**Background**

An operator cleans airport halls, shopping centres and hospitals with its own fleet and pays for its own repairs. It needs an autonomous floor scrubber-dryer that works unattended among people and returns to a dock for power and water. It will take about 1,500 machines a year. This is a middle-priced product: cost matters, but so does time out of service.

**Goals**

- Scrub a 510 mm path and dry a width of 740 mm, also in bends.
- Carry 55 L of clean water and 55 L of dirty water, and reuse part of the dirty water.
- Run for up to 6 hours, and recharge within 5.
- Travel at 1 m/s or more. Climb 6 % ramps with both tanks full and the scrubbing gear raised.
- Keep at least 180 N on the floor where it lies 8 mm high or low.
- Change scrubbing pads and drying blades without tools. Change battery and filters without lifting out a tank.

**Constraints**

- Length and height up to 1,200 mm each. It must pass an 850 mm doorway.
- Dry mass up to 185 kg.
- 24 V system. The existing dock meets the machine's rear. Its charging fingers stand on the centre line, 439 and 481 mm above the floor, and give 30 A. Its water nozzle stands at 549 mm. Its waste trough reaches in low, about 55 mm left of centre.
- Near obstacles the machine slows to 0.2 m/s. If it still touches something, it must stop before the contact surface runs out of travel.
- The emergency stop must halt travel, scrubbing and suction even if one contact or the software fails.
- The push handle takes 400 N downward.
- Floors are wet, with detergent and grit.

# The design

**What the brief loads**

The dry estimate is 165 kg, so two full tanks make 275 kg. On a 6 % ramp that needs 275 × 9.81 × 0.06 = 162 N, plus about 54 N of rolling drag at 2 %: 216 N. Each tank's water weighs 540 N. Six hours from one battery sets the average power, and the doorway sets the width.

**Fitting scrubbing, drying and turning into one body**

1. **Two drive wheels, with a round rear about their axle.** The machine steers by the difference of wheel speeds and turns on the spot without its rear body striking the dock. A single steered drive wheel would need a steering motor and cables to a turning fork. A swivel castor carries the front.

2. **Two 254 mm pads side by side.** Their centres are 256 mm apart, which gives the 510 mm path. One 510 mm disc in the same row would add 256 mm of length: 1,055 + 256 = 1,311 mm, over the limit. Its reaction would also turn the machine; two opposed discs cancel theirs.

3. **Tanks stacked, not side by side.** Side by side, 540 N would move some 260 mm across during a shift and change the wheel loads by 540 × 260 / 476 = 295 N. The clean tank is instead a horseshoe round the battery, with the dirty tank above it.

4. **A trailing squeegee.** It swings 30° each way on a post behind the axle, so the 740 mm blade follows through bends. A fixed beam would drag sideways off the wet track. Two trailing links and an adjustable top link, all 115 mm long, keep the beam level as it rises 40 mm. The beam hangs in slots open to the rear, so a blow pulls it out.

**Wheels that climb with full tanks**

5. **200 W gear motors, 15 N m each.** The ramp asks 216 × 0.1 / 2 = 10.8 N m. At 115 rpm a 200 mm wheel runs at 1.2 m/s. Spring brakes hold the machine without power.

6. **A separate axle for each wheel.** The wheel's middle lies 60 mm outside the rail, the bearings' middles at 9 and 34 mm. If the castor carried nothing, a wheel would bear 1,350 N and the outer bearing 1,350 × 51 / 25 = 2,750 N. A 6204 has a static rating of about 6.5 kN. The 20 mm stainless shaft sees 1,350 × 26 / 785 = 45 MPa there.

**Even pressure on uneven floors**

7. **A level deck on two 180 mm links.** The deck's own weight gives 170 N. A 12.5 N/mm spring, acting at half the lever, is squeezed 12 mm in mid-float and adds 12 × 12.5 / 2 = 75 N. Over 10 mm of floor each way the total stays between about 215 and 275 N. A rigid actuator would lift the pads in a hollow.

8. **Drives.** At 275 N, with an assumed wet friction of 0.4 and a mean radius of 97 mm where the pad touches the floor, each disc needs 138 × 0.4 × 0.097 = 5.4 N m of its motor's 6. Lifting the deck takes 2 × 170 = 340 N of a 1,500 N actuator. Its self-locking screw holds the deck up.

**Tanks that vary and are under vacuum**

9. **Rotationally moulded HDPE, 6 mm wall.** At 1,500 a year, blow-mould tools of this size are hard to repay. The tanks' sizes scatter by 1 %, which is 4.1 mm at the foot farthest from the fixed centre. The screws therefore stand in slots with 5 mm each way, all pointing at that centre. Brass inserts go into blind bosses, so the wall stays unbroken.

10. **Five 20 mm rods prop the roof round the mouth.** The blower can draw 13 kPa, or 437 N on the 230 × 146 mm mouth. On the whole roof, about 0.27 m², that is 3.5 kN; whether rods, roof and walls bear it is still to be calculated, then tried on a moulding. The rods are pushed through and welded from outside, so they fit any moulding.

11. **Water paths.** A level probe stops the blower at 55 L, and a ball float shuts its intake at 58 L. A debris bag, settling and two cartridges clean the water that is pumped back. The dock fills and drains through the rear.

**Touch, stop and see**

12. **A bumper with 20 mm of travel on four sprung rods.** Its switches open after 1 mm and inhibit forward drive directly. The machine then runs 0.2 m/s × 20 ms = 4 mm, and, at an assumed 2.2 m/s² on wet tyres, brakes in 0.2² / (2 × 2.2) = 9 mm: 14 mm in all. That braking takes (275 × 2.2 − 54) × 0.1 / 2 = 28 N m a wheel, against 15 rated; whether motor and driver give this peak must be confirmed, or the bumper needs more travel.

13. **Two stop channels.** One contact feeds the contactor, the stop relay and the first safe-torque-off input. The other is the only supply of the brake coils, the second safe-torque-off input and the enables of discs and blower. Either alone stops wheels, discs and blower.

14. **Lidar on top; cameras at front, sides and rear.** All but the rear camera are gathered at one hood, which also covers the computer.

**Power**

15. **A 120 Ah, 25.6 V lithium iron phosphate battery.** It holds 3,072 Wh. Six hours allow 512 W on average; 30 A refill it in 4 hours.

**How the pieces are made**

- Chassis, shelf and plates: laser-cut S235, 3 to 8 mm, bent where needed. The chassis is welded, then powder coated. At this volume there are no press tools to pay for.
- Brush deck and squeegee suspension: stainless 304, because they stay wet.
- Squeegee beam: aluminium 5052, with a routed HDPE core that roofs the suction chamber.
- Rear housing, hood and bumper: 3 mm ABS, thermoformed and trimmed, because they are large.
- Console, lid, dock fittings and pad holders: injection moulded, with draft, for their ribs and bosses.
- Handlebar: gravity die-cast A356, so that bar, mounts and lug are one piece.
- Blades: natural rubber, die cut.
- Bought: motors, wheels, castor, actuators, battery, blower, pumps, valves, sensors and drivers.

**Cables and hoses**

- Wheel and disc cables hang in their own lanes on two tie rails; deck leads have loops for its travel.
- Most leads end in a plug or a ring terminal; the stop button's wires are soldered.
- Drain and exhaust hoses have a wire helix, so bends and vacuum do not close them.

**Assembly**

1. Weld and coat the chassis; fit suction duct, axles, wheels, brush deck and castor.
2. Fit the squeegee with its suspension.
3. Fit filters, pumps, fuse and deck actuator, then the shelf with its boards.
4. Lower the clean tank. Equip the dirty tank with pipes and blower on the bench, then lower it.
5. From the rear, slide in battery, squeegee actuator and dock plate.
6. Add sensors, handle, console and lid, then the covers.

**Service**

- Pad holders are held by magnets and come out through the side arches. Six thumb screws free both blades.
- With the rear housing off and the dock plate's hoses and leads undone, two screws and two nuts free the plate. The battery follows once its leads, its clamp and the squeegee actuator are off. The filter cartridges unclip there too.

**Check against the brief**

The model below still lacks the contact strips and the middle brush asked for here; without the strips it must not be released.

- Scrub path 510 mm: met over the outer edges, missed in the middle. The pads run 2 mm apart there; whether that strip shows is to be tested. A narrow brush under the deck, behind the gap, must scrub it. The deck sinks 10 mm as the pads wear, so the brush must slide up by as much against a spring; its guide, and the force that it may take from the pads, are still to be worked out.
- Drying width 740 mm: the rear blade spans it, but its outer 40 mm or so on each side hang free of the core. Drying there and in bends: to be tested.
- Two times 55 L: designed for; to be measured on the first mouldings.
- Water reuse: provided; the water's quality is to be tested.
- 6 hours: missed at full suction; the true draw is to be tested. It holds only at 512 W on average; at 2 × 200 + 2 × 150 + 300 + 164 = 1,164 W, with all motors at their rating, it is 2.6 hours. At 245 N the discs take 2 × 4.75 N m × 20.9 rad/s = 199 W, the blower 300 W, control and pumps 164 W: 663 W, or 4.6 hours before travel and losses. Even 150 Ah, all that 30 A refill in 5 hours, would give 5.8. Question to the buyer: may it also charge at its water stops, for at least (6 × 663 − 3,072) / (30 × 25.6) = 1.2 hours in all?
- Recharge: met, 4 hours.
- Speed: met, 1.2 m/s. Ramp: met, 10.8 of 15 N m.
- Floor force: met by calculation, 215 N at the lowest.
- Length and height: met, both about 1,055 mm; the length grows to about 1,100 mm with the squeegee fully swung. Doorway: met, 55 mm free on each side when running straight, and about 30 mm on one side with the squeegee swung.
- Dry mass: met on the estimate of 165 kg.
- Dock: contacts and nozzle port at the given heights; the waste spout ends 56 mm left of centre. Met.
- Contact stop: met by calculation for a touch on the bumper's front, 14 of 20 mm, if the motors can brake with 28 N m; to be tested on wet floors. Missed above the bumper, which ends 201 mm up, and at the sides and rear, which have no contact switches and rely on the lidar and cameras. Soft contact strips that stop travel either way must go along the fronts and sides of tanks and hood, the handlebar's back, the bumper's flanks, the skirts, the rear housing and the squeegee's back, and still give 19 mm after they switch, as the bumper does. They add some length and must leave the dock's fittings and the cameras' view free; whether its charging fingers still reach past the squeegee's strip is to be tried. Their section, their way past the pad arches and the drain hose, and driver inputs that also stop reverse travel are still to be worked out.
- Emergency stop: met by the circuit.
- Wet floors, detergent and grit: low steel parts are stainless or coated, and the wheel bearings have seals. Not shown for the wheel and disc motors, whose protection class must still be specified.
- Handle, 400 N: if the bracket alone carried it, 400 × 165 / 378 = 175 MPa, below the 235 MPa yield. The inserts in the tank are to be tested.
- Pads and blades without tools; battery and filters with the tanks in place: met.
- Cost: not costed.

Trade-offs I accept:

- The squeegee stands 74 mm outside the bumper on each side, so it relies on pulling free. A foot would still take the blow, so its ends need such contact strips facing forward.
- The console blocks part of the lidar's view to the rear; the rear camera covers the dock.
- The full clean tank's walls creep outward by an estimated 4.3 mm, against a gap of about 8 mm to the shelf legs halfway up the tank. This needs a long test.

design.py (build123d, millimetres) builds the pieces and their assembly, and ends with product, the parts list, where each made piece names the folder of its shop programs. Its other words: bodies: what moves as one, the first standing still; joins: how the copies of a body hold; joints: a tree, each at 0 in the pose drawn; after: joints that move first; holds_by: the pair that keeps a setting, or hand, or load; stops: copies that meet at the end of a range; loops: pins that close a linkage; couples: gears, screws, belts and cables; followers: pushed along until they touch; rolls: how it runs on the floor; springs: their two ends; cables: drawn only; order: each copy with the way it comes from, and how far; show: about six seconds of the product at work; along: threaded on before the wire is fixed; carries: the load of its use; yearly: how many are made in a year; spec: the ratings, loads, sizes and flows of such a product; drives: what moves each axis; tools: tool points with their payload; harnesses: wires and cables with their ends, holds and runs, cut to length. Part 1 of 7:

FILE: design.py
"""Autonomous floor scrubber-dryer: 510 mm twin-disc deck, 740 mm squeegee, two 55 L tanks.

The origin is on the floor under the drive axle; +y is the way it travels, +x its right side.
"""
from functools import cache
from math import acos, asin, atan, atan2, copysign, cos, degrees, hypot, radians, sin, sqrt, tan

from build123d import *


ABOVE, BELOW, LEFT, RIGHT, AHEAD, BEHIND = (0, 0, 1), (0, 0, -1), (-1, 0, 0), (1, 0, 0), (0, 1, 0), (0, -1, 0)

# Stock
THICK, HEAVY, PLATE, SHEET, THIN, LIGHT = 7.94, 6.35, 4.76, 3.04, 1.9, 1.21
WALL, TANK_WALL = 3, 6  # covers, tanks
DRAFT = 1.5

# Body lines: the rear is round about the axle, so that the robot turns on the spot
FLANK_R, FLANK_Z, FLANK_CROWN = 278, 340, 4200  # widest radius of the upper flank, its height, its crown
COVER_GAP = 4.5  # the recovery tank lies this far under the covers' outside
BAND_R, BAND_Z0, CREASE_R = 301, 145, 13  # the band flares in one slope from the apron to its lower edge
APRON_R0, APRON_Z0, APRON_R1, APRON_Z1 = 286, 195, 284, 569
LEDGE_Y, LEDGE_SLOPE = -92, 1.5  # axis and steepness of the cone that makes the arched ledge
HOUSING_TOP, HOUSING_RAKE, HOUSING_EDGE_Y, HOUSING_DRAFT = 871, 38, 60, 3
BASE_TOP = 210  # top of the chassis plate
BASE_Z = BASE_TOP - HEAVY
SPLIT_Z, TOP_Z = 695, 1000  # floor and roof of the recovery tank
TANK_DECK_Z = SPLIT_Z - SHEET
SHOULDER_R, TANK_EDGE_R = 60, 16
RECOVERY_FRONT_Y, RECOVERY_CORNER_R, TANK_DRAFT = 450, 68, 2
NOSE_HALF = 80  # half of the flat between the front corners
SOLUTION_ROWS = [(BASE_TOP, 284.7, 678), (450, 274.7, 674), (TANK_DECK_Z, 260, 664)]  # z, half width, front
BAY_HALF, BAY_FRONT_Y, BAY_DRAFT = 183, 510, 1
HOOD_Y, HOOD_FRONT_Y, HOOD_RAKE = 356, 664, 12
VISOR_Z, VISOR_W, VISOR_H, VISOR_T, VISOR_LAP = 815, 150, 226, 2, 12
BUMPER_Y, BUMPER_HALF, BUMPER_Z0, BUMPER_Z1, BUMPER_BACK_Y, BUMPER_TRAVEL = 705, 105, 60, BASE_Z - 3, 524, 20
BUMPER_R, BUMPER_CREASE_Z = 296, 178
SKIRT_X, SKIRT_Z0, SKIRT_Y0, SKIRT_Y1 = BUMPER_R - 3, 28, -70, BUMPER_BACK_Y - BUMPER_TRAVEL - 2
ARCH_HALF, ARCH_Z = 140, 105  # the pads are changed through this arch

# The tanks' sizes scatter by 1 %. Their screws stand in slots that point at one centre, so the pipes and the deck keep their places
SHRINK_CENTRE, SHRINK_PLAY, SLOT_W = (0, 215), 5, {6: 7, 8: 9}
LARGE_WASHERS = {6: (18, 6.4, 1.6), 8: (24, 8.4, 2)}  # ISO 7093: outside, bore, thickness
COVER_HOLE, COVER_SLOT, COVER_WASHER_D, DOCK_SHIM = 10, 16, 19, 5
# Upright flutes rib the solution tank's long walls; the outer ones fade upward as the wall leans in
FLUTE_YS, FLUTE_FLOOR, FLUTE_MOUTH, FLUTE_ROOT_R, FLUTE_EDGE_R, BAY_FLUTE, SIDE_FLUTE_X = (180, 330), 14, 42, 8, 18, 22, 257

# Fittings in the rear housing
DOCK_Y = -222  # rear face of the plate that carries them
PANEL_W, PANEL_H, PANEL_Z, PANEL_R = 350, 100, 336, 16
CONTACT_W, CONTACT_H, CONTACT_ZS, CONTACT_R = 145, 22, (439, 481), 286
POCKET_TOP, POCKET_BOTTOM, POCKET_HALF, POCKET_FOOT, FILL_Z = 566, 506, 76, 44, 549
DRAIN_COVER_W, DRAIN_COVER_H, DRAIN_COVER_Z = 122, 80, 240
CAP_D, CAP_HOLE, CAP_Z, CAP_ANGLE = 46, 36, 598, -35
WINDOW_GAP = 1.5
TOP_SCREW_ANGLE, TOP_SCREW_Z, REAR_CAMERA_Z = 18.5, 848, 602
RIDGE_Z, RIDGE_H, RIDGE_HALF = 616, 1.5, 12  # the crease up the middle of the flank
BROW_RISE, BROW_H, BROW_BELOW, BROW_ABOVE, BROW_ANGLES = 60, 2, 25, 12, (18, 78)  # the blue tank's crease, which follows the housing's edge on either side of the grip
GRIP_W, GRIP_H, GRIP_Z, GRIP_SCREW_Z, GRIP_SILL = 150, 42, 893, 900, 32
GRIP_FLOOR_R, GRIP_WALL, GRIP_PLAY, GRIP_DRAFT, GRIP_EDGE_R, GRIP_MOUTH_R = 221, 2.5, 0.8, 3, 4, 1.5

# Console and handle
CONSOLE_Y0, CONSOLE_Y1, CONSOLE_CORNER_R, CONSOLE_EDGE_R = -268, 112, 18, 10
CONSOLE_HALF, CONSOLE_WIDE, CONSOLE_Z0, CONSOLE_Z1 = 73, 80, TOP_Z + 0.5, 1043  # the last is the screen's seat
NECK_ROWS = [(921, 46, -262), (955, 58, -266), (976, 72, -267), (TOP_Z, 73, CONSOLE_Y0)]  # z, half width, rear
BUTTON_Z, BUTTON_HOLE, STOP_Y, STOP_WELL = 944, 22.5, -212, 8
SCREEN_W, SCREEN_L, SCREEN_Y = 143, 229, -16  # 10.1 inch panel
# One arch is the top of console and hoop: from its crest outward, radius and angle of each arc
CROWN_Z, CROWN_ARCS = 1050, ((520, 14), (130, 66))
HOOP_FRONT_Y, HOOP_ROOT_Y, HOOP_SWEEP, HOOP_BLEND_R = -143, -208, 14, 32
HOOP_ROOT_X, HOOP_ROOT_Z, HOOP_KNEE, HOOP_FOOT_X = CONSOLE_WIDE + 2, 1017, (164, 998), 189  # the arms' underside
HOOP_RIB_XS, HOOP_SCREW, HOOP_SEAT = (CONSOLE_WIDE, 120, 158), (194, -161), 9
BAR_Y, BAR_Z, BAR_DIP, BAR_W, BAR_H, BAR_FULLNESS = -290, 987, 9, 30, 25, 2.8
BAR_BOW, BAR_STRAIGHT, BAR_CORNER, BAR_TAIL = (600, 7), 50, ((170, 25), (85, 59)), 141  # each half, from the middle: arcs as radius and angle
BAR_ROWS = [(0, BAR_W), (135, BAR_W), (240, 35), (300, 32), (395, 14), (430, 14)]  # way along it, width: its ends flatten against the tank
BAR_TIP_R, BAR_LUG_HALF, BAR_LUG_Y, BAR_SCREW = 13, 16, -248, (8, -256)
MOUNT_PLAN, MOUNT_Z0, MOUNT_Z1, MOUNT_EDGE_R = [(185, -183, 12), (234, -183, 14), (234, -112, 12), (185, -142, 12)], 941, 969, 2
POST_ANGLE, POST_Z = 76, 950
BEACON_X, BEACON_D, BEACON_SEAT = -103, 72, 25
LID_W, LID_L, LID_Y, LID_TOP = 280, 200, 218, 1011.5
MOUTH_W, MOUTH_L, MOUTH_Y, MOUTH_R = 230, 146, 210, 30

# Squeegee: arcs about one centre
BLADE_R, BLADE_Y, BLADE_SPAN, BLADE_T, BLADE_H = 574, -343, 740, 4, 50
ARC_Y = BLADE_Y + BLADE_R
BEAM_SPAN, CORE_SPAN, BEAM_Z0 = 500, 660, 14
CORE_R, CORE_W, CORE_Z0, FRONT_BLADE_T = BLADE_R - BLADE_T, 50, 15, 3
BEAM_TOP = BLADE_H + PLATE
SPIGOT_Y, SPIGOT_L, HOSE_BORE = -312, 16, 38
CUFF_RING_H, PEG_HEAD_D, PEG_HEAD_H = 4, 14, 2

# Drive wheels
WHEEL_D, WHEEL_W, TRACK = 200, 54, 476
AXLE_Z, SHAFT_D, KEY_W, KEY_L, KEY_SINK = WHEEL_D / 2, 20, 6, 22, 3.5  # DIN 6885
BEARING_D, BEARING_W, BEARING_ZS = 47, 14, (2, 27)  # 6204; z runs outward from the rail
BEARING_SEAT = BEARING_D - 0.02  # N7
SEAL_D, SEAL_BORE, SEAL_W = 40, 28, 7
CARRIER_D, CARRIER_L, CARRIER_FLANGE, CARRIER_FLANGE_T = 56, 50, 82, 8  # bearing housing
HUB_Z0, HUB_Z1, SHAFT_Z0, COLLAR_D, KEY_ZS = 54, 82, -36, 25, (-21, 67)
END_THREAD, END_DRILL, END_WASHER_T = 17, 22, 3  # M8 in shaft ends
DRIVE_PCD = 68

# Chassis
BASE_HALF, BASE_FRONT_Y, RAIL_X, RAIL_Z = 272, 676, 172, 155
RAIL_FACE, AXLE_RIB_Y, CROSS_RIB_Y = RAIL_X + HEAVY, -52, 500
CASTOR_Y, CASTOR_D, CASTOR_W, CASTOR_H, CASTOR_TRAIL = 560, 125, 37, 155, 40
LEG_X, LEG_YS, LEG_W, LEG_SCREW_X = 178, (-110, 200, 410), 56, 162
SHELF_Z, SHELF_Y0, SHELF_Y1, SHELF_RIB_Y = 470, -194, 446, 414
SHELF_TOP = SHELF_Z + SHEET
DOCK_HALF, DOCK_FLANGE, DOCK_SCREW_Y = 122, 28, DOCK_Y + 18
BATTERY_W, BATTERY_L, BATTERY_H, BATTERY_Y, STRAP_SCREW_X = 300, 290, 235, 5, 165
BATTERY_REAR, BATTERY_PLAY = BATTERY_Y - BATTERY_L / 2, 1
BUMPER_STOP_H, BUMPER_WASHER_T, BUMPER_FACE, CASTOR_ARCH = 17, 1.5, BUMPER_Y - WALL - SHEET, (55, 102)
BUMPER_GAP = BUMPER_STOP_H + BUMPER_TRAVEL
NOSE_Y = BUMPER_FACE - BUMPER_GAP
BUMPER_ROD_D, BUMPER_HEAD_D, BUMPER_HEAD_H, BUMPER_THREAD, BUMPER_DRILL, TOMMY_D = 9, 16, 6, 11, 14, 2.5
# Four springs of 0.44 N/mm hold the bumper out with 28 N, and give 64 N at the end of its travel
BUMPER_WIRE, BUMPER_SPRING_D, BUMPER_COILS, BUMPER_FREE = 1, 14, 9, 52
SWITCH_D, SWITCH_L, SWITCH_NOSE, SWITCH_PIN, SWITCH_NUT_H = 12, 30, 10, 6, 4
MAST_Y, MAST_W, MAST_HOLE, LIDAR_Y, LIDAR_D, LIDAR_H, LIDAR_Z = 581, 120, 20, 494, 100, 76, 969
CAMERA_ZS, CAMERA_SPACER, CAMERA_DIP = (880, 790), 22, 40
BARREL_D, BARREL_NUT_H, REAR_CAMERA_L, SIDE_CAMERA_L, SIDE_CAMERA_Y, SIDE_CAMERA_Z = 18, 4, 60, 36, 460, 760
DOCK_PROP_X, DOCK_PROP_W = 96, 16

# Brush deck
DISC_X, DISC_Y, PAD_D, PAD_T, PAD_HOLE = 128, 300, 254, 20, 82.5  # a 10 inch pad with its 3 1/4 inch hole
DECK_Z, DECK_R, DECK_LIFT, PAD_WEAR = 76, 140, 60, 10
DECK_TOP = DECK_Z + HEAVY
RETAINER_D, RETAINER_T, PAD_NIP, HOOK_R, HOOK_W = 105, 2.5, 5.5, 36, 10  # the retainer stays 2 above the floor with a worn pad
# The deck's weight gives 170 N on the floor. The spring, 12.5 N/mm at half the lever, adds 75 N in the middle of its float, and 30 more or less on a floor 10 higher or lower
DECK_FLOAT, SPRING_WIRE, SPRING_D, SPRING_COILS, SPRING_FREE, SPRING_L = 10, 2.8, 27, 3, 36.5, 29.5
HUB_HEX, DRIVE_HUB_Z0, DRIVE_HUB_HEX_H, DRIVE_HUB_L, DRIVE_HUB_D = 50, 26.6, 20, 45.4, 40
BRUSH_SHAFT, BRUSH_KEY, HUB_RECESS_D, HUB_RECESS, MAGNET_D, MAGNET_H, MAGNET_R = 15, 5, 22, 15, 10, 3, 18.5
SPIKE_RINGS = ((56, 12), (88, 18), (112, 24))  # radius, count
HOLDER_T, BRUSH_BOLTS, BRUSH_KEYWAY = 3.5, 68, BRUSH_SHAFT / 2 + 2.3
LINK_L, LINK_W, LINK_RISE, LINK_Z, LINK_PIN_H = 180, 50, 60, 175, 19
LINK_ANGLE = degrees(asin(DECK_LIFT / 2 / LINK_L))
LINK_RANGE = [LINK_ANGLE - degrees(asin((DECK_LIFT / 2 + PAD_WEAR + DECK_FLOAT) / LINK_L)), 2 * LINK_ANGLE]
LINK_Y = DISC_Y + LINK_L * cos(radians(LINK_ANGLE))
CHEEK_X, LUG_X = LINK_W / 2 + 1.5, 10.5
ACTUATOR_BODY, DECK_STROKE, LIFT_STROKE = 105, 50, 60  # shut, an actuator is its body and its stroke long
FORK_DROP, DECK_FORK_DROP, FORK_W = 20, 25, 30
CELL_H, CELL_PIN_Y, SEAT_T, PLUNGER_L, GUIDE_D, GUIDE_COLLAR = 8, -23, 1.5, 50, 18, 22
BUSH_D, BUSH_FLANGE = 12, 1
BUMPER_SPRING_L = BUMPER_GAP - BUSH_FLANGE
SPRING_Z = SHELF_Z - CELL_H - SPRING_L
PLUNGER_Z = SPRING_Z - SEAT_T
GUIDE_Z0, GUIDE_Z1 = SPRING_Z + DECK_FLOAT + BUSH_FLANGE, PLUNGER_Z + PLUNGER_L - BUSH_FLANGE
DECK_ROD = (0, (DISC_Y + LINK_Y) / 2, LINK_Z + LINK_RISE - DECK_LIFT / 4)
DECK_EYE = (0, DECK_ROD[1], PLUNGER_Z - DECK_FORK_DROP)
PIN_SIZES = {10: (16, 3, 8, 1.05), 6: (10, 2, 5, 0.75)}  # head diameter and height, DIN 6799 groove and its width
LINK_GRIP, ROD_GRIP, EYE_GRIP = 2 * (CHEEK_X + PLATE) + 1, LINK_W + 1, FORK_W + 0.4

# Squeegee suspension
KING_Y, KING_D, KING_PIN, KING_Z0, KING_Z1 = -75, 38, 20, 71.5, 117
KING_JOURNAL, KING_TOP = KING_PIN - 0.05, BASE_TOP - 2
SWING_HUB_D, SWING_BORE, SWING_FLANGE, SWING = 36, 23, 1.5, 30
SWING_HUB_L = KING_Z1 - KING_Z0 - 2 * SWING_FLANGE - 0.2
EAR_X, HINGE_Y, HINGE_Z, BRACKET_Z0, BRACKET_Z1 = 100, -154, 102, 46, 114
EAR_FACE, YOKE_FACE, SHOULDER_L, THRUST_T, LINK_GAP, LUG_R = EAR_X + HEAVY / 2, 133, 10, 3, 1.6, 12
YOKE_TOP = BEAM_TOP + PLATE
# Two trailing links and a top link of the same length keep the beam level at any height
TRAIL_L, TRAIL_H, TRAIL_SLOPE, SQUEEGEE_RISE = 115, 24, 13, 40
TRAIL_RUN, TRAIL_DROP = TRAIL_L * cos(radians(TRAIL_SLOPE)), TRAIL_L * sin(radians(TRAIL_SLOPE))
SQUEEGEE_LIFT = TRAIL_SLOPE + degrees(asin((SQUEEGEE_RISE - TRAIL_DROP) / TRAIL_L))
TOP_LUG_X, TOP_HINGE_Y, TOP_HINGE_Z = -26, -130, 138
KNOB_X, KNOB_Y, RED_WASHER_T = 113, -295, 4
ROLLER_X, ROLLER_Y, ROLLER_D, ROLLER_BRACKET_Z, ROLLER_BRACKET_HALF = 177, -228, 40, 73, 26
THUMB_ANGLES, END_ANGLE, BLADE_SCREW_Z = (5.5, 16), 30.5, 34  # the screws come out clear of the rollers
THUMB_L, THUMB_HOLE, PEG_D, PEG_L, PEG_ROOM = 55, 6, 8, 12, 16
NOTCH_ANGLES = (-28, -20, -12, -4, 4, 12, 20, 28)
LIFT_EYE, LIFT_ROPE_Y, LIFT_TRAVEL = (0, -178, SHELF_Z - FORK_DROP), -225, SQUEEGEE_RISE

# Air and water
DUCT_D, DUCT_WALL, DUCT_BEND, DUCT_Z, DUCT_TOP = 38, 1.5, 60, 178, 930
DUCT_START, RISER, STANDPIPE, CABLE_TUBE = (138, -36), (85, 215), (-62, 215), (0, -75)
PIPE_D, PIPE_WALL, STANDPIPE_TOP = 40, 2, 930
FLOAT_D, FLOAT_REACH, FLOAT_SEAT_D, FLOAT_SEAT_DROP, FLOAT_TRAVEL = 44, 64, 32, 15, 70
FLOAT_DROP = FLOAT_SEAT_DROP + sqrt(FLOAT_D**2 - FLOAT_SEAT_D**2) / 2 + FLOAT_TRAVEL
BAFFLE_W, BAFFLE_H, BAFFLE_T, BAFFLE_ANGLE, BAFFLE_Z = 80, 120, 6, -45, 788
CABLE_TUBE_L, STAY_D, STAY_L, SIDE_STAYS, FRONT_STAY = TOP_Z + 6 - SPLIT_Z, 20, TOP_Z - SPLIT_Z, ((62, 109), (143, 225)), (0, 311)
DUCT_CHAMFER, DUCT_BOLT_X, DUCT_BOLT_L, HOSE_GUIDE_D, HOSE_GUIDE_L, HOSE_GUIDE_BEVEL = 1, DUCT_D / 2 + 3, 34, 50, 290, 30
BLOWER_D, BLOWER_H, BLOWER_GAP, BLOWER_BOLT_R = 140, 115, 10, 82
HORN, HORN_L, INLET_H, EXHAUST_D, EXHAUST_Y, MOUNT_LIP = (-42, 0, -30), 90, 6, 42, 476, 4
EXHAUST_END = (STANDPIPE[0] + HORN[0], EXHAUST_Y, BASE_Z - 25)
PORT_HOLE, PORT_L, DRAIN_D, DRAIN_TAIL = 16, 20, 28, 23.2
DOCK_DRAIN_PORT, RECYCLE_PORT, RECOVERY_PROBE, SOLUTION_PROBE = (-203, -82), (205, -70), (0, 40), (-150, 565)
PROBE_HOLE, PROBE_THREAD, PROBE_BOSS_H, PROBE_HEAD_H, PROBE_STEM, PROBE_FLOAT, PROBE_STOP, PROBE_COLLAR = 40, 32, 10, 10, 8, 28, 15, 3
PROBE_LENGTHS = {"Solution probe": 450, "Recovery probe": 240}
FLAT_SEAL_T, FLAT_SEAL_GAP = 2, 1.6
PROBE_SEAT = PROBE_BOSS_H + FLAT_SEAL_GAP
DOCK_HOSE_D, DOCK_TAIL, DOCK_BORE, DOCK_INLET, SPOUT_L, SPOUT_LEAN, VALVE_SOCKET_X = 38, 33, 25, 36, 76, 15, 66
DOCK_INLET_L, ELBOW_D, ELBOW_FLANGE, ELBOW_LIP, ELBOW_THREAD = 20, 30, 34, 3, 10
DOWNPIPE_D, DOWNPIPE_R, HOSE_ANGLE, HOSE_Z, COUPLING_RISE, COUPLING_REACH, STEM_D = 32, 217, 83, 305, 16, 38, 26
DOWNPIPE_L = SPLIT_Z + TANK_WALL - HOSE_Z - COUPLING_RISE
COUPLING_SEAT, COUPLING_NOSE, DRAIN_BRACKET_W = 22, 32, 50
NOZZLE_Y, TEE_X = DISC_Y - 60, -50
BOTTLE_X, BOTTLE_Y, BOTTLE_L, BOTTLE_W, BOTTLE_H, BOTTLE_WALL, BOTTLE_R = -116, -167, 92, 52, 150, 4, 8
BOTTLE_FACE, REFILL_Z, REFILL_L = 223, CAP_Z - 1, 40  # its cut corner faces the service cap, so far from the axle's middle
FILTER_XS, FILTER_Y, FILTER_Z, FILTER_D, FILTER_L, FILTER_STAND = (244, 192), -12, 365, 44, 160, 27
FILTER_POST_X0, FILTER_POST_X1, FILTER_POST_FLANGE, FILTER_POST_TOP = LEG_X + 1.5, 256, 26, 604

# Units on the chassis, the shelf and the tank deck: middle of the foot, length, width, height; ears at the ends
FUSE_X, FUSE_Y, RAIL_UNIT_Z = LEG_X + SHEET / 2, -117, 179
UNITS = {
    "Solution pump": ((-RAIL_FACE, 290, RAIL_UNIT_Z), 80, 46, 62),
    "Solenoid valve": ((-RAIL_FACE, 420, RAIL_UNIT_Z), 44, 36, 52),
    "Recycling pump": ((230, FILTER_Y, 545), 80, 46, 62),
    "Dosing pump": ((68, -167, SHELF_TOP), 62, 44, 56),
    "Traction driver": ((-62, 70, SHELF_TOP), 116, 84, 32),
    "Brush driver": ((-67, 345, SHELF_TOP), 104, 74, 32),
    "Contactor": ((FUSE_X, FUSE_Y, 376), 54, 40, 40),
    "Main fuse": ((FUSE_X, FUSE_Y, 290), 56, 24, 40),
    "Inertial unit": ((135, 60, SHELF_TOP), 40, 36, 20),
    "Computer": ((0, 512, SPLIT_Z), 150, 104, 56),
}
# What blows, clogs or wears faces outward: pump and valve behind the left skirt, recycling pump, fuse and contactor behind the rear housing. The way out, the way of the length
FACING = {"Solution pump": (LEFT, BEHIND), "Solenoid valve": (LEFT, BEHIND), "Recycling pump": (BEHIND, ABOVE), "Contactor": (RIGHT, BELOW), "Main fuse": (RIGHT, BELOW)}
EAR, EAR_T = 8, 3
FUSE_COVER_W, FUSE_COVER_X, FUSE_COVER_Z0, FUSE_COVER_Z1 = 44, 238, 255, 426
CONTROL_BOARD, POWER_BOARD = ((0, -82), 190, 110), ((88, 312), 110, 100)  # middle, length, width
# The control board's Micro-Fit sockets along its front edge: x of pin 1, columns
EDGE_SOCKETS, EDGE_SOCKET_Y, SIDE_SOCKET, PEG_REACH, PEG_INSET = {"J1": (66, 4), "J2": (-78, 9), "J5": (8, 6), "J6": (-13, 4)}, 46, (86, 17, 8), 4.3, 2.15
CONTROL_PEGS = ([(x + run, EDGE_SOCKET_Y + PEG_REACH) for x, columns in EDGE_SOCKETS.values() for run in (PEG_INSET, 3 * (columns - 1) - PEG_INSET)]
                + [(SIDE_SOCKET[0] + PEG_REACH, SIDE_SOCKET[1] - run) for run in (PEG_INSET, 3 * (SIDE_SOCKET[2] - 1) - PEG_INSET)])
FUSE_PEGS = [(x, 7.1) for x in (-30, 0, 30)]
BOARD_T, BOARD_EDGE, STANDOFF_H = 1.6, 5, 10
BOARD_Z = SHELF_Z + STANDOFF_H
PILLAR_H, EAVE = 25, 11
CONTROL_COVER_Z = BOARD_Z + BOARD_T + PILLAR_H
POWER_COVER_X, POWER_COVER_W, POWER_COVER_Y, POWER_COVER_Z = 75, 190, 246, 580

# Fasteners: head diameter, head height, key
HEADS = {
    "ISO4762": {3: (5.5, 3, 2.5), 4: (7, 4, 3), 5: (8.5, 5, 4), 6: (10, 6, 5), 8: (13, 8, 6)},
    "ISO7380": {3: (5.7, 1.65, 2), 4: (7.6, 2.2, 2.5), 5: (9.5, 2.75, 3), 6: (10.5, 3.3, 4), 8: (14, 4.4, 5)},
    "ISO4017": {8: (15, 5.3, 13)},
    "TAPPING": {3.9: (7.4, 3.2, 0), 4.2: (8, 3.5, 0)},
}
PITCHES = {3: 0.5, 4: 0.7, 5: 0.8, 6: 1, 8: 1.25}
# The tanks' bosses are cored by pins, and thread-cutting inserts are screwed into them: the moulder carries no inserts
INSERT_THREADS, INSERT_PILOT = {5: (8, 1.25), 6: (12, 1.75), 8: (12, 1.75)}, 0.84  # outside thread and pitch; the cored hole's share of that
INSERT_L, BOSS_DEPTH, INSERT_FLANGE, SEAL_WASHER_T = 15, 16, 1.2, 1.5
BOSS_GAIN = 0.5  # the powder builds up thicker on the hot pins
INSERT_HEAD, INSERT_HEAD_T, INSERT_RIM = 20, 3, 1  # a flush flange, wider than any hole or slot over it: the screw clamps steel to brass
SOCKET_FIT, BUSH_FIT, PEG_FIT = 0.2, 0.06, 0.03  # interference of push-on sockets, plain bushes and the end pegs
STUD_LENGTHS = {"Blower stud": (5, 30), "Roller stud": (5, 15), "Knob stud": (8, 25), "Dock stud": (6, 25)}  # thread, length
CLINCH_SIZES, CLINCH_SHANK = {4: (5.4, 7.9, 2), 6: (8.75, 11, 4.1)}, 2.2  # hole, diameter, height
GASKET_T, BEACON_LEAD_Y, NECK_FRONT_Y, SHUT_OFF, INSIDE_R = 12, -186, -196, 5, 1.5
CARRIER_EAR_X, PANEL_PEGS, NECK_GAP = 83, (-90, 90), 0.8
POST_FOOT, POST_SEAT, FLAT_L, FLAT_W = 22, 9, 28, 16
POST_SHIM, POST_HOLE, BRACKET_HOLE, WASHER_T = 3, 9, 12, 3  # shims and wide holes take up the tank's shrinkage
LID_HINGE_X, LID_HINGE_Y, LID_HINGE_Z, HINGE_HOLES = 70, 323, LID_TOP + 5, 28
CATCH, CATCH_H, CATCH_T = (153, 175), LID_TOP - TOP_Z, 7
PILOT_D, PILOT_DEPTH, BLOWER_GASKET_D, BLOWER_GASKET_T, ROPE_NOTCH = 3.2, 17, 74, 10, 45
CUFF_REACH, CUFF_RISE, CUFF_ANGLE, LID_RIM = 44, 26, 42, TOP_Z + 1
SKIRT_STAY_Y, SKIRT_STAY_Z, SKIRT_STAY_L = 100, 140, SKIRT_X - SHEET - RAIL_FACE
CLAMP_FOOT, CLAMP_HALF, CLAMP_L, CLAMP_SCREWS = 22, 24, 24, [(0, -19.5), (0, 19.5)]

# Cable ways
STUD_X, RING_T, MAIN_STUDS, CHARGE_STUDS = 15, THIN, [(115, 65), (105, 165)], [(-45, 140), (-85, 140)]
TIE_RAIL_Y, TIE_RAIL_ZS, LANES = 193, (284, 425), range(-132, 13, 24)
TIE_MOUNT_H, SOCKET_H, RIB_HOLE, RAIL_HOLE, BASE_HOLE, DECK_HOLE = 5, 5, (45, 184), (197, RAIL_UNIT_Z), (148, 450), (125, 482)
SHROUDS = {"M8": (10,), "M12": (14,), "fitting": (13,), "Superseal": (17, 16), "XT60": (18, 11), "Mini-Fit": (17, 12), "Micro-Fit": (16, 10), "JST": (13, 8), "USB-A": (17, 9), "USB-C": (12, 7)}
# Sockets of the bought units: plug, point on the case, way out
SOCKETS = {
    "Traction motor": {"power": ("M12 power 5", (48, 0, -93), RIGHT), "encoder": ("M12 8", (48, 0, -115), RIGHT)},
    "Brush motor": {"power": ("Superseal 2", (25, -25, 172), (1, -1, 0))},
    "Actuator": {"power": ("M8 5", (0, 40, -29), AHEAD)},
    "Load cell": {"signal": ("M8 3", (0, -28, -1), BEHIND)},
    "Blower": {"power": ("XT60", (0, 45, -90), AHEAD), "signal": ("JST XH 3", (45, 0, -90), RIGHT)},
    "Level probe": {"signal": ("M8 3", (0, 0, PROBE_SEAT + PROBE_HEAD_H), ABOVE)},
    "Dock valve": {"power": ("M8 3", (VALVE_SOCKET_X, 0, 0), BELOW)},
    "Water tee": {"in": ("fitting", (0, 7, 10), AHEAD), "left": ("fitting", (-21, 0, 10), LEFT), "right": ("fitting", (21, 0, 10), RIGHT)},
    "Water nozzle": {"in": ("fitting", (5, 0, 10), RIGHT)},
    "Solution pump": {"in": ("fitting", (-40, -12, 52), LEFT), "out": ("fitting", (-40, 8.5, 20), LEFT), "power": ("Superseal 2", (26, 0, 38), ABOVE)},
    "Solenoid valve": {"in": ("fitting", (22, 8.5, 20), RIGHT), "out": ("fitting", (0, 0, 0), BELOW), "power": ("Superseal 2", (11, 0, 52), ABOVE)},
    "Dosing pump": {"in": ("fitting", (-19, -11, 56), ABOVE), "out": ("fitting", (-19, 11, 56), ABOVE), "power": ("Superseal 2", (18, 0, 36), ABOVE)},
    "Recycling pump": {"in": ("fitting", (-8, 8, 52), RIGHT), "out": ("fitting", (-40, -14, FILTER_STAND), LEFT), "power": ("Superseal 2", (20, 18, 20), AHEAD)},
    "Cartridge": {"top": ("fitting", (0, 0, FILTER_L / 2), ABOVE), "bottom": ("fitting", (0, 0, -FILTER_L / 2), BELOW)},
    "Traction driver": {**{f"{use} {k}": (plug, (x, 42, 18), AHEAD) for k, use, plug, x in ((1, "power", "Mini-Fit 2x3", -46), (1, "encoder", "Micro-Fit 2x4", -22), (2, "encoder", "Micro-Fit 2x4", 2), (2, "power", "Mini-Fit 2x3", 26))},
                        "supply": ("XT60", (42, 28, 32), ABOVE), "in": ("JST XH 7", (15, -28, 32), ABOVE), "on": ("JST PH 4", (-42, 28, 32), ABOVE)},
    "Brush driver": {"power 1": ("Mini-Fit 2x1", (-5, -37, 16), BEHIND), "power 2": ("Mini-Fit 2x1", (35, -37, 16), BEHIND), "supply": ("XT60", (34, -24, 32), ABOVE), "in": ("JST PH 4", (-38, -24, 32), ABOVE)},
    "Contactor": {"coil": ("JST XH 4", (0, -20, 14), BEHIND)},
    "Inertial unit": {"signal": ("JST XH 4", (0, 0, 20), ABOVE)},
    "Battery": {"aux": ("Micro-Fit 2x4", (128, -BATTERY_L / 2, 125), BEHIND)},
    "Computer": {"supply": ("Micro-Fit 2x2", (-75, -30, 32), LEFT), "screen": ("USB-C", (75, -30, 36), RIGHT), "lidar": ("M12 8", (-35, -34, 56), ABOVE),
                 "Forward camera": ("USB-A", (25, -34, 56), ABOVE), "Floor camera": ("USB-A", (58, -34, 56), ABOVE), "Rear camera": ("USB-A", (75, 0, 36), RIGHT),
                 "Side camera 1": ("USB-A", (-58, 34, 56), ABOVE), "Side camera 2": ("USB-A", (58, 34, 56), ABOVE)},
    "Lidar": {"data": ("M12 8", (0, 0, 0), BELOW)},
    "Camera": {"data": ("USB-C", (0, 0, 0), BEHIND)},
    "Barrel camera": {"data": ("M8 4", (0, 0, 0), BELOW)},
    "Touch screen": {"data": ("USB-C", (0, 5, -14), BEHIND)},
}


UP = (Align.CENTER, Align.CENTER, Align.MIN)
DOWN = (Align.CENTER, Align.CENTER, Align.MAX)
SIDES = (-1, 1)


def at(point, z=(0, 0, 1), x=None):
    """A place with its z axis along z."""
    z = Vector(z).normalized()
    x = Vector(x if x is not None else (0, 1, 0) if abs(z.X) > 0.9 else (1, 0, 0))
    return Plane(Vector(point), x - z * x.dot(z), z).location


def rear_plane(y):
    """Seen from behind: x to the right, y up, the normal toward the rear."""
    return Plane.XZ.offset(-y)


def grid(centre, dx, dy):
    return [(centre[0] + i * dx / 2, centre[1] + j * dy / 2) for i in (SIDES if dx else (0,)) for j in (SIDES if dy else (0,))]


def ring(radius, count, start=0, centre=(0, 0)):
    return [(centre[0] + radius * cos(radians(start + 360 * k / count)), centre[1] + radius * sin(radians(start + 360 * k / count))) for k in range(count)]


def flank(z, inset=0):
    """Radius of the upper flank at height z."""
    return FLANK_R - (z - FLANK_Z) ** 2 / (2 * FLANK_CROWN) - inset * hypot(1, (z - FLANK_Z) / FLANK_CROWN)


def housing_edge(angle):
    """Height of the rear housing's raked top edge at this angle from straight behind."""
    z = HOUSING_TOP
    for _ in range(3):
        z = HOUSING_TOP - (flank(HOUSING_TOP) - flank(z) * cos(radians(angle))) * tan(radians(HOUSING_RAKE))
    return z


def on_flank(angle, z, inset=0):
    """A place on the round rear, its z pointing out; the angle runs from straight behind toward +x."""
    out = Vector(sin(radians(angle)), -cos(radians(angle)), 0)
    return at(out * flank(z, inset) + Vector(0, 0, z), out + Vector(0, 0, (z - FLANK_Z) / FLANK_CROWN), (-out.Y, out.X, 0))


def apron(z):
    return APRON_R0 + (APRON_R1 - APRON_R0) * (z - APRON_Z0) / (APRON_Z1 - APRON_Z0)


def solution_line(z, column):
    """Half width (1) or front (2) of the solution tank, on the curve through its three rows."""
    total = 0
    for row in SOLUTION_ROWS:
        a, b = (other[0] for other in SOLUTION_ROWS if other is not row)
        total += row[column] * (z - a) * (z - b) / ((row[0] - a) * (row[0] - b))
    return total


def hood_front(z):
    return HOOD_FRONT_Y - (z - SPLIT_Z) * tan(radians(HOOD_RAKE))


def levels(z0, z1, count=5):
    return [z0 + (z1 - z0) * k / (count - 1) for k in range(count)]


def way(place):
    return tuple(Plane(place).z_dir)


def outline(corners):
    """A face through corners (x, y) or (x, y, radius)."""
    if sum(a[0] * b[1] - a[1] * b[0] for a, b in zip(corners, [*corners[1:], corners[0]])) < 0:
        corners = corners[::-1]
    with BuildSketch() as sketch:
        Polygon(*[c[:2] for c in corners], align=None)
        for radius in dict.fromkeys(c[2] for c in corners if len(c) > 2):
            vertices = sketch.vertices()
            fillet([min(vertices, key=lambda v: hypot(v.X - x, v.Y - y)) for x, y, *r in corners if r == [radius]], radius)
    return sketch.sketch


def symmetric(half):
    """A face from the corners of its right half."""
    return outline([*half, *[(-c[0], *c[1:]) for c in half[::-1]]])


def border(faces):
    """The edges round a patch of faces."""
    edges = [edge for face in faces for edge in face.edges()]
    return ShapeList(edge for edge in edges if sum(edge.is_same(other) for other in edges) == 1)


def body_plan(radius, front, corner):
    """Round behind the axle, straight sides, two front corners."""
    with BuildSketch() as plan:
        with BuildLine():
            ThreePointArc((-radius, 0), (0, -radius), (radius, 0))
            FilletPolyline((radius, 0), (radius, front), (-radius, front), (-radius, 0), radius=corner)
        make_face()
    return plan.sketch


def rear_plan(radius, front):
    """Round behind the axle, then opening forward by the forming draft."""
    a = radians(HOUSING_DRAFT)
    x, y = radius * cos(a), -radius * sin(a)
    wide = x + (front - y) * tan(a)
    with BuildSketch() as plan:
        with BuildLine():
            ThreePointArc((-x, y), (0, -radius), (x, y))
            Polyline((x, y), (wide, front), (-wide, front), (-x, y))
        make_face()
    return plan.sketch


def bent(points, thickness, radius=None):
    """Section of a bent sheet whose middle line runs through the points."""
    points, radius = [Vector(p) for p in points], radius or thickness
    runs = [(b - a).normalized() for a, b in zip(points, points[1:])]
    sides = {1: [], -1: []}
    for p, a, b in zip(points, [runs[0], *runs], [*runs, runs[-1]]):
        mitre = Vector(-a.Y - b.Y, a.X + b.X) * (thickness / 2 / (1 + a.dot(b)))
        turn = a.cross(b).Z
        for side, corners in sides.items():
            q = p + mitre * side
            corners.append((q.X, q.Y) if abs(turn) < 1e-9 else (q.X, q.Y, radius + thickness * (turn * side < 0)))
    return outline(sides[1] + sides[-1][::-1])


def lug_outline(a, b, eye):
    """A lug from its foot, a to b, round an eye that lies to the left of that line."""
    def touch(point, side):
        reach = Vector(point) - Vector(eye)
        return Vector(eye) + reach.normalized().rotate(Axis.Z, side * degrees(acos(LUG_R / reach.length))) * LUG_R

    with BuildSketch() as lug:
        with BuildLine():
            Polyline(touch(a, -1), a, b, touch(b, 1))
            TangentArc(touch(b, 1), touch(a, -1), tangent=touch(b, 1) - Vector(b))
        make_face()
    return lug.sketch


def half_angle(span, radius=BLADE_R):
    return degrees(asin(span / 2 / radius))


def on_arc(radius, angle, z=0):
    """A point of the squeegee; the angle runs from its middle toward +x."""
    return Vector(radius * sin(radians(angle)), ARC_Y - radius * cos(radians(angle)), z)


def arc_band(inner, outer, start, end):
    with BuildSketch() as band:
        with BuildLine():
            for radius in (inner, outer):
                ThreePointArc(*[on_arc(radius, a) for a in (start, (start + end) / 2, end)])
            for a in (start, end):
                Line(on_arc(inner, a), on_arc(outer, a))
        make_face()
    return band.sketch


def circles(z, *rows):
    """A sketch at height z of rows of holes (diameter, points)."""
    with BuildSketch(Plane.XY.offset(z)) as sketch:
        for d, points in rows:
            with Locations(*points):
                Circle(d / 2)
    return sketch.sketch


def up(points, z):
    return [at((x, y, z)) for x, y in points]


def down(points, z):
    return [at((x, y, z), (0, 0, -1)) for x, y in points]


def rearward(points, y):
    return [at((x, y, z), (0, -1, 0)) for x, z in points]


def forward(points, y):
    return [at((x, y, z), (0, 1, 0)) for x, z in points]


def raised(places, height):
    return [place * Pos(0, 0, height) for place in places]


def pairs(*points):
    return [(s * x, y) for x, y in points for s in SIDES]


def ears(level):
    return [p for centre, length, _, _ in UNITS.values() if centre[2] == level for p in grid(centre, length + 2 * EAR, 0)]


def unit_place(name):
    return at(UNITS[name][0], *FACING.get(name, ()))


def ear_places(*names):
    return [unit_place(name) * Pos(s * (UNITS[name][1] / 2 + EAR), 0) for name in names for s in SIDES]


def shrink_slots(d, points):
    with BuildSketch() as slots:
        for x, y in points:
            with Locations((x, y)):
                SlotCenterToCenter(2 * SHRINK_PLAY, SLOT_W[d], rotation=degrees(atan2(y - SHRINK_CENTRE[1], x - SHRINK_CENTRE[0])))
    return slots.sketch


def board_holes(board, centre=None):
    middle, length, width = board
    middle = centre or middle
    return grid(middle, length - 2 * BOARD_EDGE, width - 2 * BOARD_EDGE) + [middle] * (length > 150)


def on_solution_side(side, y, z):
    return at((side * solution_line(z, 1), y, z), (side, 0, solution_line(z, 1) - solution_line(z + 1, 1)))


def on_bay_wall(side, y, z):
    """A place on the solution tank's inner wall."""
    slope = tan(radians(BAY_DRAFT))
    lean = (z - BASE_TOP) * slope
    return at((side * (BAY_HALF + lean), y, z), (-side, 0, slope))


def housing_side(radius, y):
    return radius / cos(radians(HOUSING_DRAFT)) + y * tan(radians(HOUSING_DRAFT))


def radial(radius, angle, z, outward=1):
    return at(on_arc(radius, angle, z), (on_arc(1, angle) - on_arc(0, angle)) * outward)


# Places: each z points out of the face that it lies on
BAR_PLANE = Plane(Location((0, BAR_Y, BAR_Z), (-BAR_DIP, 0, 0)))
BAR_SCREWS, HOOP_SCREWS = pairs(BAR_SCREW), pairs(HOOP_SCREW)
POST_INSERTS = [on_flank(s * POST_ANGLE, POST_Z, COVER_GAP) for s in SIDES]
POSTS = raised(POST_INSERTS, POST_SHIM)
AXLES = [at((s * RAIL_FACE, 0, AXLE_Z), (s, 0, 0), (0, 1, 0)) for s in SIDES]
DRIVE_BOLTS = ring(DRIVE_PCD / 2, 4, 45)
DISCS = pairs((DISC_X, DISC_Y))
MOTOR_BOLTS = [p for disc in DISCS for p in grid(disc, BRUSH_BOLTS, BRUSH_BOLTS)]
MAGNETS = ring(MAGNET_R, 3, 60)
CASTOR_BOLTS = grid((0, CASTOR_Y), 80, 60)
SOLUTION_FEET = pairs((232, 125), (232, 465), (110, 615))
SOLUTION_HEADS = pairs((224, 470), (95, 612))
RECOVERY_FEET = pairs((150, -110), (168, 110), (150, 380)) + ring(86, 2, 35, STANDPIPE)  # the last two keep the floor down on the blower's gasket
STAYS = [*pairs(*SIDE_STAYS), FRONT_STAY]
BRACKET_FEET = pairs((48, -125), (48, 66))
SHELF_SCREWS = pairs(*[(LEG_SCREW_X, y) for y in LEG_YS])
DOCK_SCREWS = pairs((95, DOCK_SCREW_Y))
DOCK_HEADS = down(DOCK_SCREWS, TANK_DECK_Z - DOCK_SHIM - SHEET)
STRAP_SCREWS = pairs((STRAP_SCREW_X, BATTERY_Y + 30))
BATTERY_SCREWS = pairs((70, BATTERY_REAR - 18))
SKIRT_SCREWS = pairs((258, 125), (258, 450))
SKIRT_STAYS = [at((s * RAIL_FACE, SKIRT_STAY_Y, SKIRT_STAY_Z), (s, 0, 0)) for s in SIDES]
POWER_COVER_SCREWS = grid((POWER_COVER_X, SHELF_Z - 18), POWER_COVER_W - 60, 0)
PILLARS = board_holes(CONTROL_BOARD)[:4]
MAST_SCREWS = pairs((40, MAST_Y + 19))
LIDAR_SCREWS = ring(36, 3, 90, (0, LIDAR_Y))
CAMERA_SCREWS = pairs(*[(22.5, z) for z in CAMERA_ZS])
BLOWER_BOLTS = ring(BLOWER_BOLT_R, 3, 60, STANDPIPE)
BUMPER_X, BUMPER_ZS = 92, (74, 164)  # the switches lie between the rods, so that a push at any height or corner reaches them
BUMPER_MOUNTS, BUMPER_SWITCHES, BUMPER_STOPS = pairs(*[(BUMPER_X, z) for z in BUMPER_ZS]), pairs((62, 128)), pairs((BUMPER_X, sum(BUMPER_ZS) / 2))
PUMP_EARS, FUSE_EARS, FILTER_EARS = ear_places("Solution pump", "Solenoid valve"), ear_places("Contactor", "Main fuse"), ear_places("Recycling pump")
FILTER_NUTS = [place * at((0, 0, -SHEET), BELOW) for place in FILTER_EARS]
FUSE_COVER_SCREWS = [at((FUSE_X, FUSE_Y + s * 11, FUSE_COVER_Z1 + 16), RIGHT) for s in SIDES]
FUSE_NUTS = [place * at((0, 0, -SHEET), BELOW) for place in FUSE_EARS + FUSE_COVER_SCREWS]
LEGS = [Location((0, y, 0), (0, 0, turn)) for y in LEG_YS for turn in (180, 0)]  # the second carries the fuse
DUCT_BOLTS = grid((RISER[0], TIE_RAIL_ZS[1]), 2 * DUCT_BOLT_X, 0)
SWING_STOPS = pairs((86, 80))
BUMPER_SCREWS = forward(BUMPER_MOUNTS, BUMPER_Y)
KNOBS = pairs((KNOB_X, KNOB_Y))
ROLLER_FEET = pairs((14, -282))
ROLLER_STUDS = [(s * ROLLER_X + x, y) for s in SIDES for x, y in ROLLER_FEET]
END_HALF = END_ANGLE - half_angle(BEAM_SPAN) - 0.05
END_CAP_SCREWS = [tuple(on_arc(CORE_R - CORE_W / 2, s * END_ANGLE))[:2] for s in SIDES]
FRONT_R = CORE_R - CORE_W - FRONT_BLADE_T
PEG_ANGLES = [s * a for a in (*THUMB_ANGLES, END_ANGLE) for s in SIDES]
PEGS = [radial(BLADE_R, a, BLADE_SCREW_Z, -1) for a in PEG_ANGLES]
PEG_ROOMS = [radial(CORE_R, a, BLADE_SCREW_Z) for a in PEG_ANGLES]
END_PEG_HOLE = radial(BLADE_R + SHEET, 0, BLADE_SCREW_Z)
BLADE_SCREWS = [radial(CORE_R - CORE_W, a, BLADE_SCREW_Z, -1) for a in PEG_ANGLES]
CORE_END = radians(half_angle(CORE_SPAN))
END_SEALS = [at(on_arc(CORE_R - CORE_W / 2, s * degrees(CORE_END)), (s * cos(CORE_END), sin(CORE_END), 0), (-sin(CORE_END), s * cos(CORE_END), 0)) for s in SIDES]
END_SEAL_HOLES = pairs((14, 25))
END_SEAL_SCREWS = [seal * Pos(hole) for seal in END_SEALS for hole in END_SEAL_HOLES]
DUCT_WAY = (Vector(RISER) - Vector(DUCT_START)).normalized()
DUCT_CLIP = tuple(Vector(DUCT_START) + DUCT_WAY * 120)[:2]
LIFT_CLIP_Z = 397
TOP_INSERTS = [on_flank(s * TOP_SCREW_ANGLE, TOP_SCREW_Z, COVER_GAP) for s in SIDES]
HOOD_INSERTS = [Pos(0, HOOD_Y + 13) * on_flank(s * 90, z, COVER_GAP) for s in SIDES for z in (745, 900)]
GRIP_INSERT = at((0, -GRIP_FLOOR_R, GRIP_SCREW_Z), BEHIND)
GRIP_SCREW = GRIP_INSERT * Pos(0, 0, GRIP_WALL)
SIDE_SCREW_Y, SIDE_SCREW_ZS = 45, (458, 245)
SIDE_INSERTS = [on_solution_side(s, SIDE_SCREW_Y, z) for z in SIDE_SCREW_ZS for s in SIDES]
SIDE_SCREWS = [p * Pos(0, 0, housing_side(r, SIDE_SCREW_Y) - abs(p.position.X)) for p, r in zip(SIDE_INSERTS, [flank(SIDE_SCREW_ZS[0])] * 2 + [apron(SIDE_SCREW_ZS[1])] * 2)]
REAR_CAMERA = at((0, -flank(REAR_CAMERA_Z), REAR_CAMERA_Z), BEHIND)
SIDE_CAMERAS = [Pos(0, SIDE_CAMERA_Y) * on_flank(s * 90, SIDE_CAMERA_Z) for s in SIDES]
CAMERA_NUTS = rearward([(0, REAR_CAMERA_Z)], DOCK_Y) + forward([(0, REAR_CAMERA_Z)], DOCK_Y + SHEET) + [place * at((0, 0, -WALL - 0.05), BELOW) for place in SIDE_CAMERAS]

HOUSING_SCREWS = [*raised(TOP_INSERTS, COVER_GAP), *SIDE_SCREWS]
HOOD_SCREWS = raised(HOOD_INSERTS, COVER_GAP)
CAP_PLACE = on_flank(CAP_ANGLE, CAP_Z)
VALVE_CLIP, VALVE_STAND = on_flank(-57, 514), 26
VALVE_PLACE = VALVE_CLIP * at((0, 0, VALVE_STAND + 0.3), (0, 1, 0))
VALVE_CLIP_BACK = VALVE_CLIP * at((0, 0, -WALL - 0.2), BELOW)
HOSE_WAY = Vector(-sin(radians(HOSE_ANGLE)), -cos(radians(HOSE_ANGLE)), 0)
HOSE_HOLE, COUPLING = (at(HOSE_WAY * radius + Vector(0, 0, HOSE_Z), HOSE_WAY, ABOVE) for radius in (apron(HOSE_Z), DOWNPIPE_R))
DRAIN_PORT, HOSE_STEM = tuple(COUPLING.position)[:2], COUPLING * Pos(0, 0, COUPLING_REACH)
PANEL_HOLES, POCKET_HOLES = [(0, PANEL_Z + 22), (0, PANEL_Z - 26)], [(0, POCKET_BOTTOM + 14)]
PANEL_SCREWS, POCKET_SCREWS = rearward(PANEL_HOLES, DOCK_Y - WALL), rearward(POCKET_HOLES, DOCK_Y - WALL)
FILL_PORT = at((0, DOCK_Y - WALL, FILL_Z), (0, -1, 0))
CARRIER_HOLES = pairs(*[(CARRIER_EAR_X, z) for z in CONTACT_ZS])
CARRIER_EARS, DRAIN_COVER_EARS, DOCK_VALVE = pairs((CARRIER_EAR_X, 0)), pairs((DRAIN_COVER_W / 2 + 8.5, DRAIN_COVER_Z)), (-36, 250)
DOCK_NUTS = PANEL_HOLES + POCKET_HOLES + CARRIER_HOLES + DRAIN_COVER_EARS
CATCHES = [at((*point, TOP_Z), x=(-s, 0, 0)) for s, point in zip(SIDES, pairs(CATCH))]
NECK_BOSSES = pairs((26, -246))
LID_BOSSES = [p for s in SIDES for p in grid((s * LID_HINGE_X, LID_HINGE_Y - 19), HINGE_HOLES, 0)]
HINGE_FEET = [p for s in SIDES for p in grid((s * LID_HINGE_X, LID_HINGE_Y + 14), HINGE_HOLES, 0)]
CONSOLE_SCREW_YS, CONSOLE_SCREW_Z = (-85, 60), TOP_Z + 17
CONSOLE_SCREWS = [at((s * (CONSOLE_WIDE - 0.33), y, CONSOLE_SCREW_Z), (s, 0, 0)) for s in SIDES for y in CONSOLE_SCREW_YS]
NECK_LEAN = (NECK_ROWS[0][2] - NECK_ROWS[1][2]) / (NECK_ROWS[1][0] - NECK_ROWS[0][0])
BUTTON_PLACE = at((0, NECK_ROWS[0][2] - (BUTTON_Z - NECK_ROWS[0][0]) * NECK_LEAN, BUTTON_Z), (0, -1, -NECK_LEAN))
FILLER = on_solution_side(-1, 420, 640)  # inside the bumper's width
OUTLET = at((-218, 530, BASE_TOP), BELOW) * Rot(0, 0, 25)  # tap and strainer hang under the chassis, outside the left rail
PORTS = {"Fill inlet-1": on_bay_wall(-1, 70, 630), "Tank port-1": on_bay_wall(1, 70, 630), "Detergent inlet-1": on_bay_wall(1, 70, 585), "Tank port-2": at((*RECYCLE_PORT, SPLIT_Z), BELOW)}
*SOLUTION_PORTS, RECOVERY_PORT = PORTS.values()
BOTTLE_FEET = grid((BOTTLE_X + 10, BOTTLE_Y + 5), 28, 0)
BOTTLE_OUTLET = at((BOTTLE_X + 6, BOTTLE_Y, SHELF_TOP + BOTTLE_H))
REFILL = Rot(0, 0, CAP_ANGLE) * at((0, (REFILL_Z - SHELF_TOP) * tan(radians(BAY_DRAFT)) - BOTTLE_FACE, REFILL_Z), (0, -1, tan(radians(BAY_DRAFT))))
FILTER_CLIPS = [point for x in FILTER_XS for point in grid((x, FILTER_Z), 0, FILTER_L / 2)]
VISOR_PLACE = at((0, hood_front(VISOR_Z), VISOR_Z), (0, 1, tan(radians(HOOD_RAKE)))) * Pos(0, 0, 0.2)

# The tanks' inserts, each in a blind boss: thread, flush flange, places
RECOVERY_INSERTS = [(8, INSERT_HEAD, down(RECOVERY_FEET, SPLIT_Z)), (6, INSERT_HEAD, up(BRACKET_FEET + pairs(CATCH), TOP_Z)), (6, 0, POST_INSERTS),
                    (5, 0, [*TOP_INSERTS, *HOOD_INSERTS, GRIP_INSERT, *up(HINGE_FEET, TOP_Z)])]
SOLUTION_INSERTS = [(8, INSERT_HEAD, down(SOLUTION_FEET, BASE_TOP)), (6, INSERT_HEAD, up(SOLUTION_HEADS, TANK_DECK_Z)), (5, 0, SIDE_INSERTS + up(MAST_SCREWS, TANK_DECK_Z))]
BOTTLE_INSERTS = [(5, 0, down(BOTTLE_FEET, SHELF_TOP))]

# Holes cut into the tanks and covers after moulding: diameter, places
RECOVERY_HOLES = [
    (PORT_HOLE, [RECOVERY_PORT]), (PROBE_HOLE, down([RECOVERY_PROBE], SPLIT_Z)), (DOCK_TAIL, down([DOCK_DRAIN_PORT], SPLIT_Z)), (DOWNPIPE_D + 0.2, down([DRAIN_PORT], SPLIT_Z)),
    (PIPE_D + 0.2, down([STANDPIPE, CABLE_TUBE], SPLIT_Z) + up([CABLE_TUBE], TOP_Z)), (DUCT_D + 10, down([RISER], SPLIT_Z)), (STAY_D, down(STAYS, SPLIT_Z) + up(STAYS, TOP_Z)),
]
SOLUTION_HOLES = [(PORT_HOLE, [*SOLUTION_PORTS, OUTLET]), (PROBE_HOLE, up([SOLUTION_PROBE], TANK_DECK_Z)), (44, [FILLER])]
BOTTLE_HOLES = [(PORT_HOLE, [BOTTLE_OUTLET, REFILL])]
HOUSING_HOLES = [(COVER_HOLE, SIDE_SCREWS), (6.6, [VALVE_CLIP]), (BARREL_D + 2 * WINDOW_GAP, [REAR_CAMERA]), (CAP_HOLE, [CAP_PLACE]), (38, [HOSE_HOLE])]
HOOD_HOLES = [(COVER_HOLE, HOOD_SCREWS), (LIDAR_D + 5, up([(0, LIDAR_Y)], TOP_Z + COVER_GAP)), (BARREL_D + 0.5, SIDE_CAMERAS)]

# Screws: standard and size
SCREWS = {
    "Drive screw": ("ISO4762 M6x25", [axle * Pos(x, y, CARRIER_FLANGE_T) for axle in AXLES for x, y in DRIVE_BOLTS]),
    "Wheel bolt": ("ISO4017 M8x16", raised(AXLES, HUB_Z1 + END_WASHER_T)),
    "Castor screw": ("ISO4762 M8x12", down(CASTOR_BOLTS, CASTOR_H - 3)),
    "Brush motor screw": ("ISO4762 M6x14", up(MOTOR_BOLTS, DECK_TOP + 8)),
    "Hub screw": ("ISO4762 M6x14", down(DISCS, DRIVE_HUB_Z0 + HUB_RECESS - 2)),
    "Keeper screw": ("ISO7380 M5x12", down(DISCS, PAD_T)),
    "King bolt": ("ISO4017 M8x16", down([(0, KING_Y)], KING_Z0 - END_WASHER_T)),
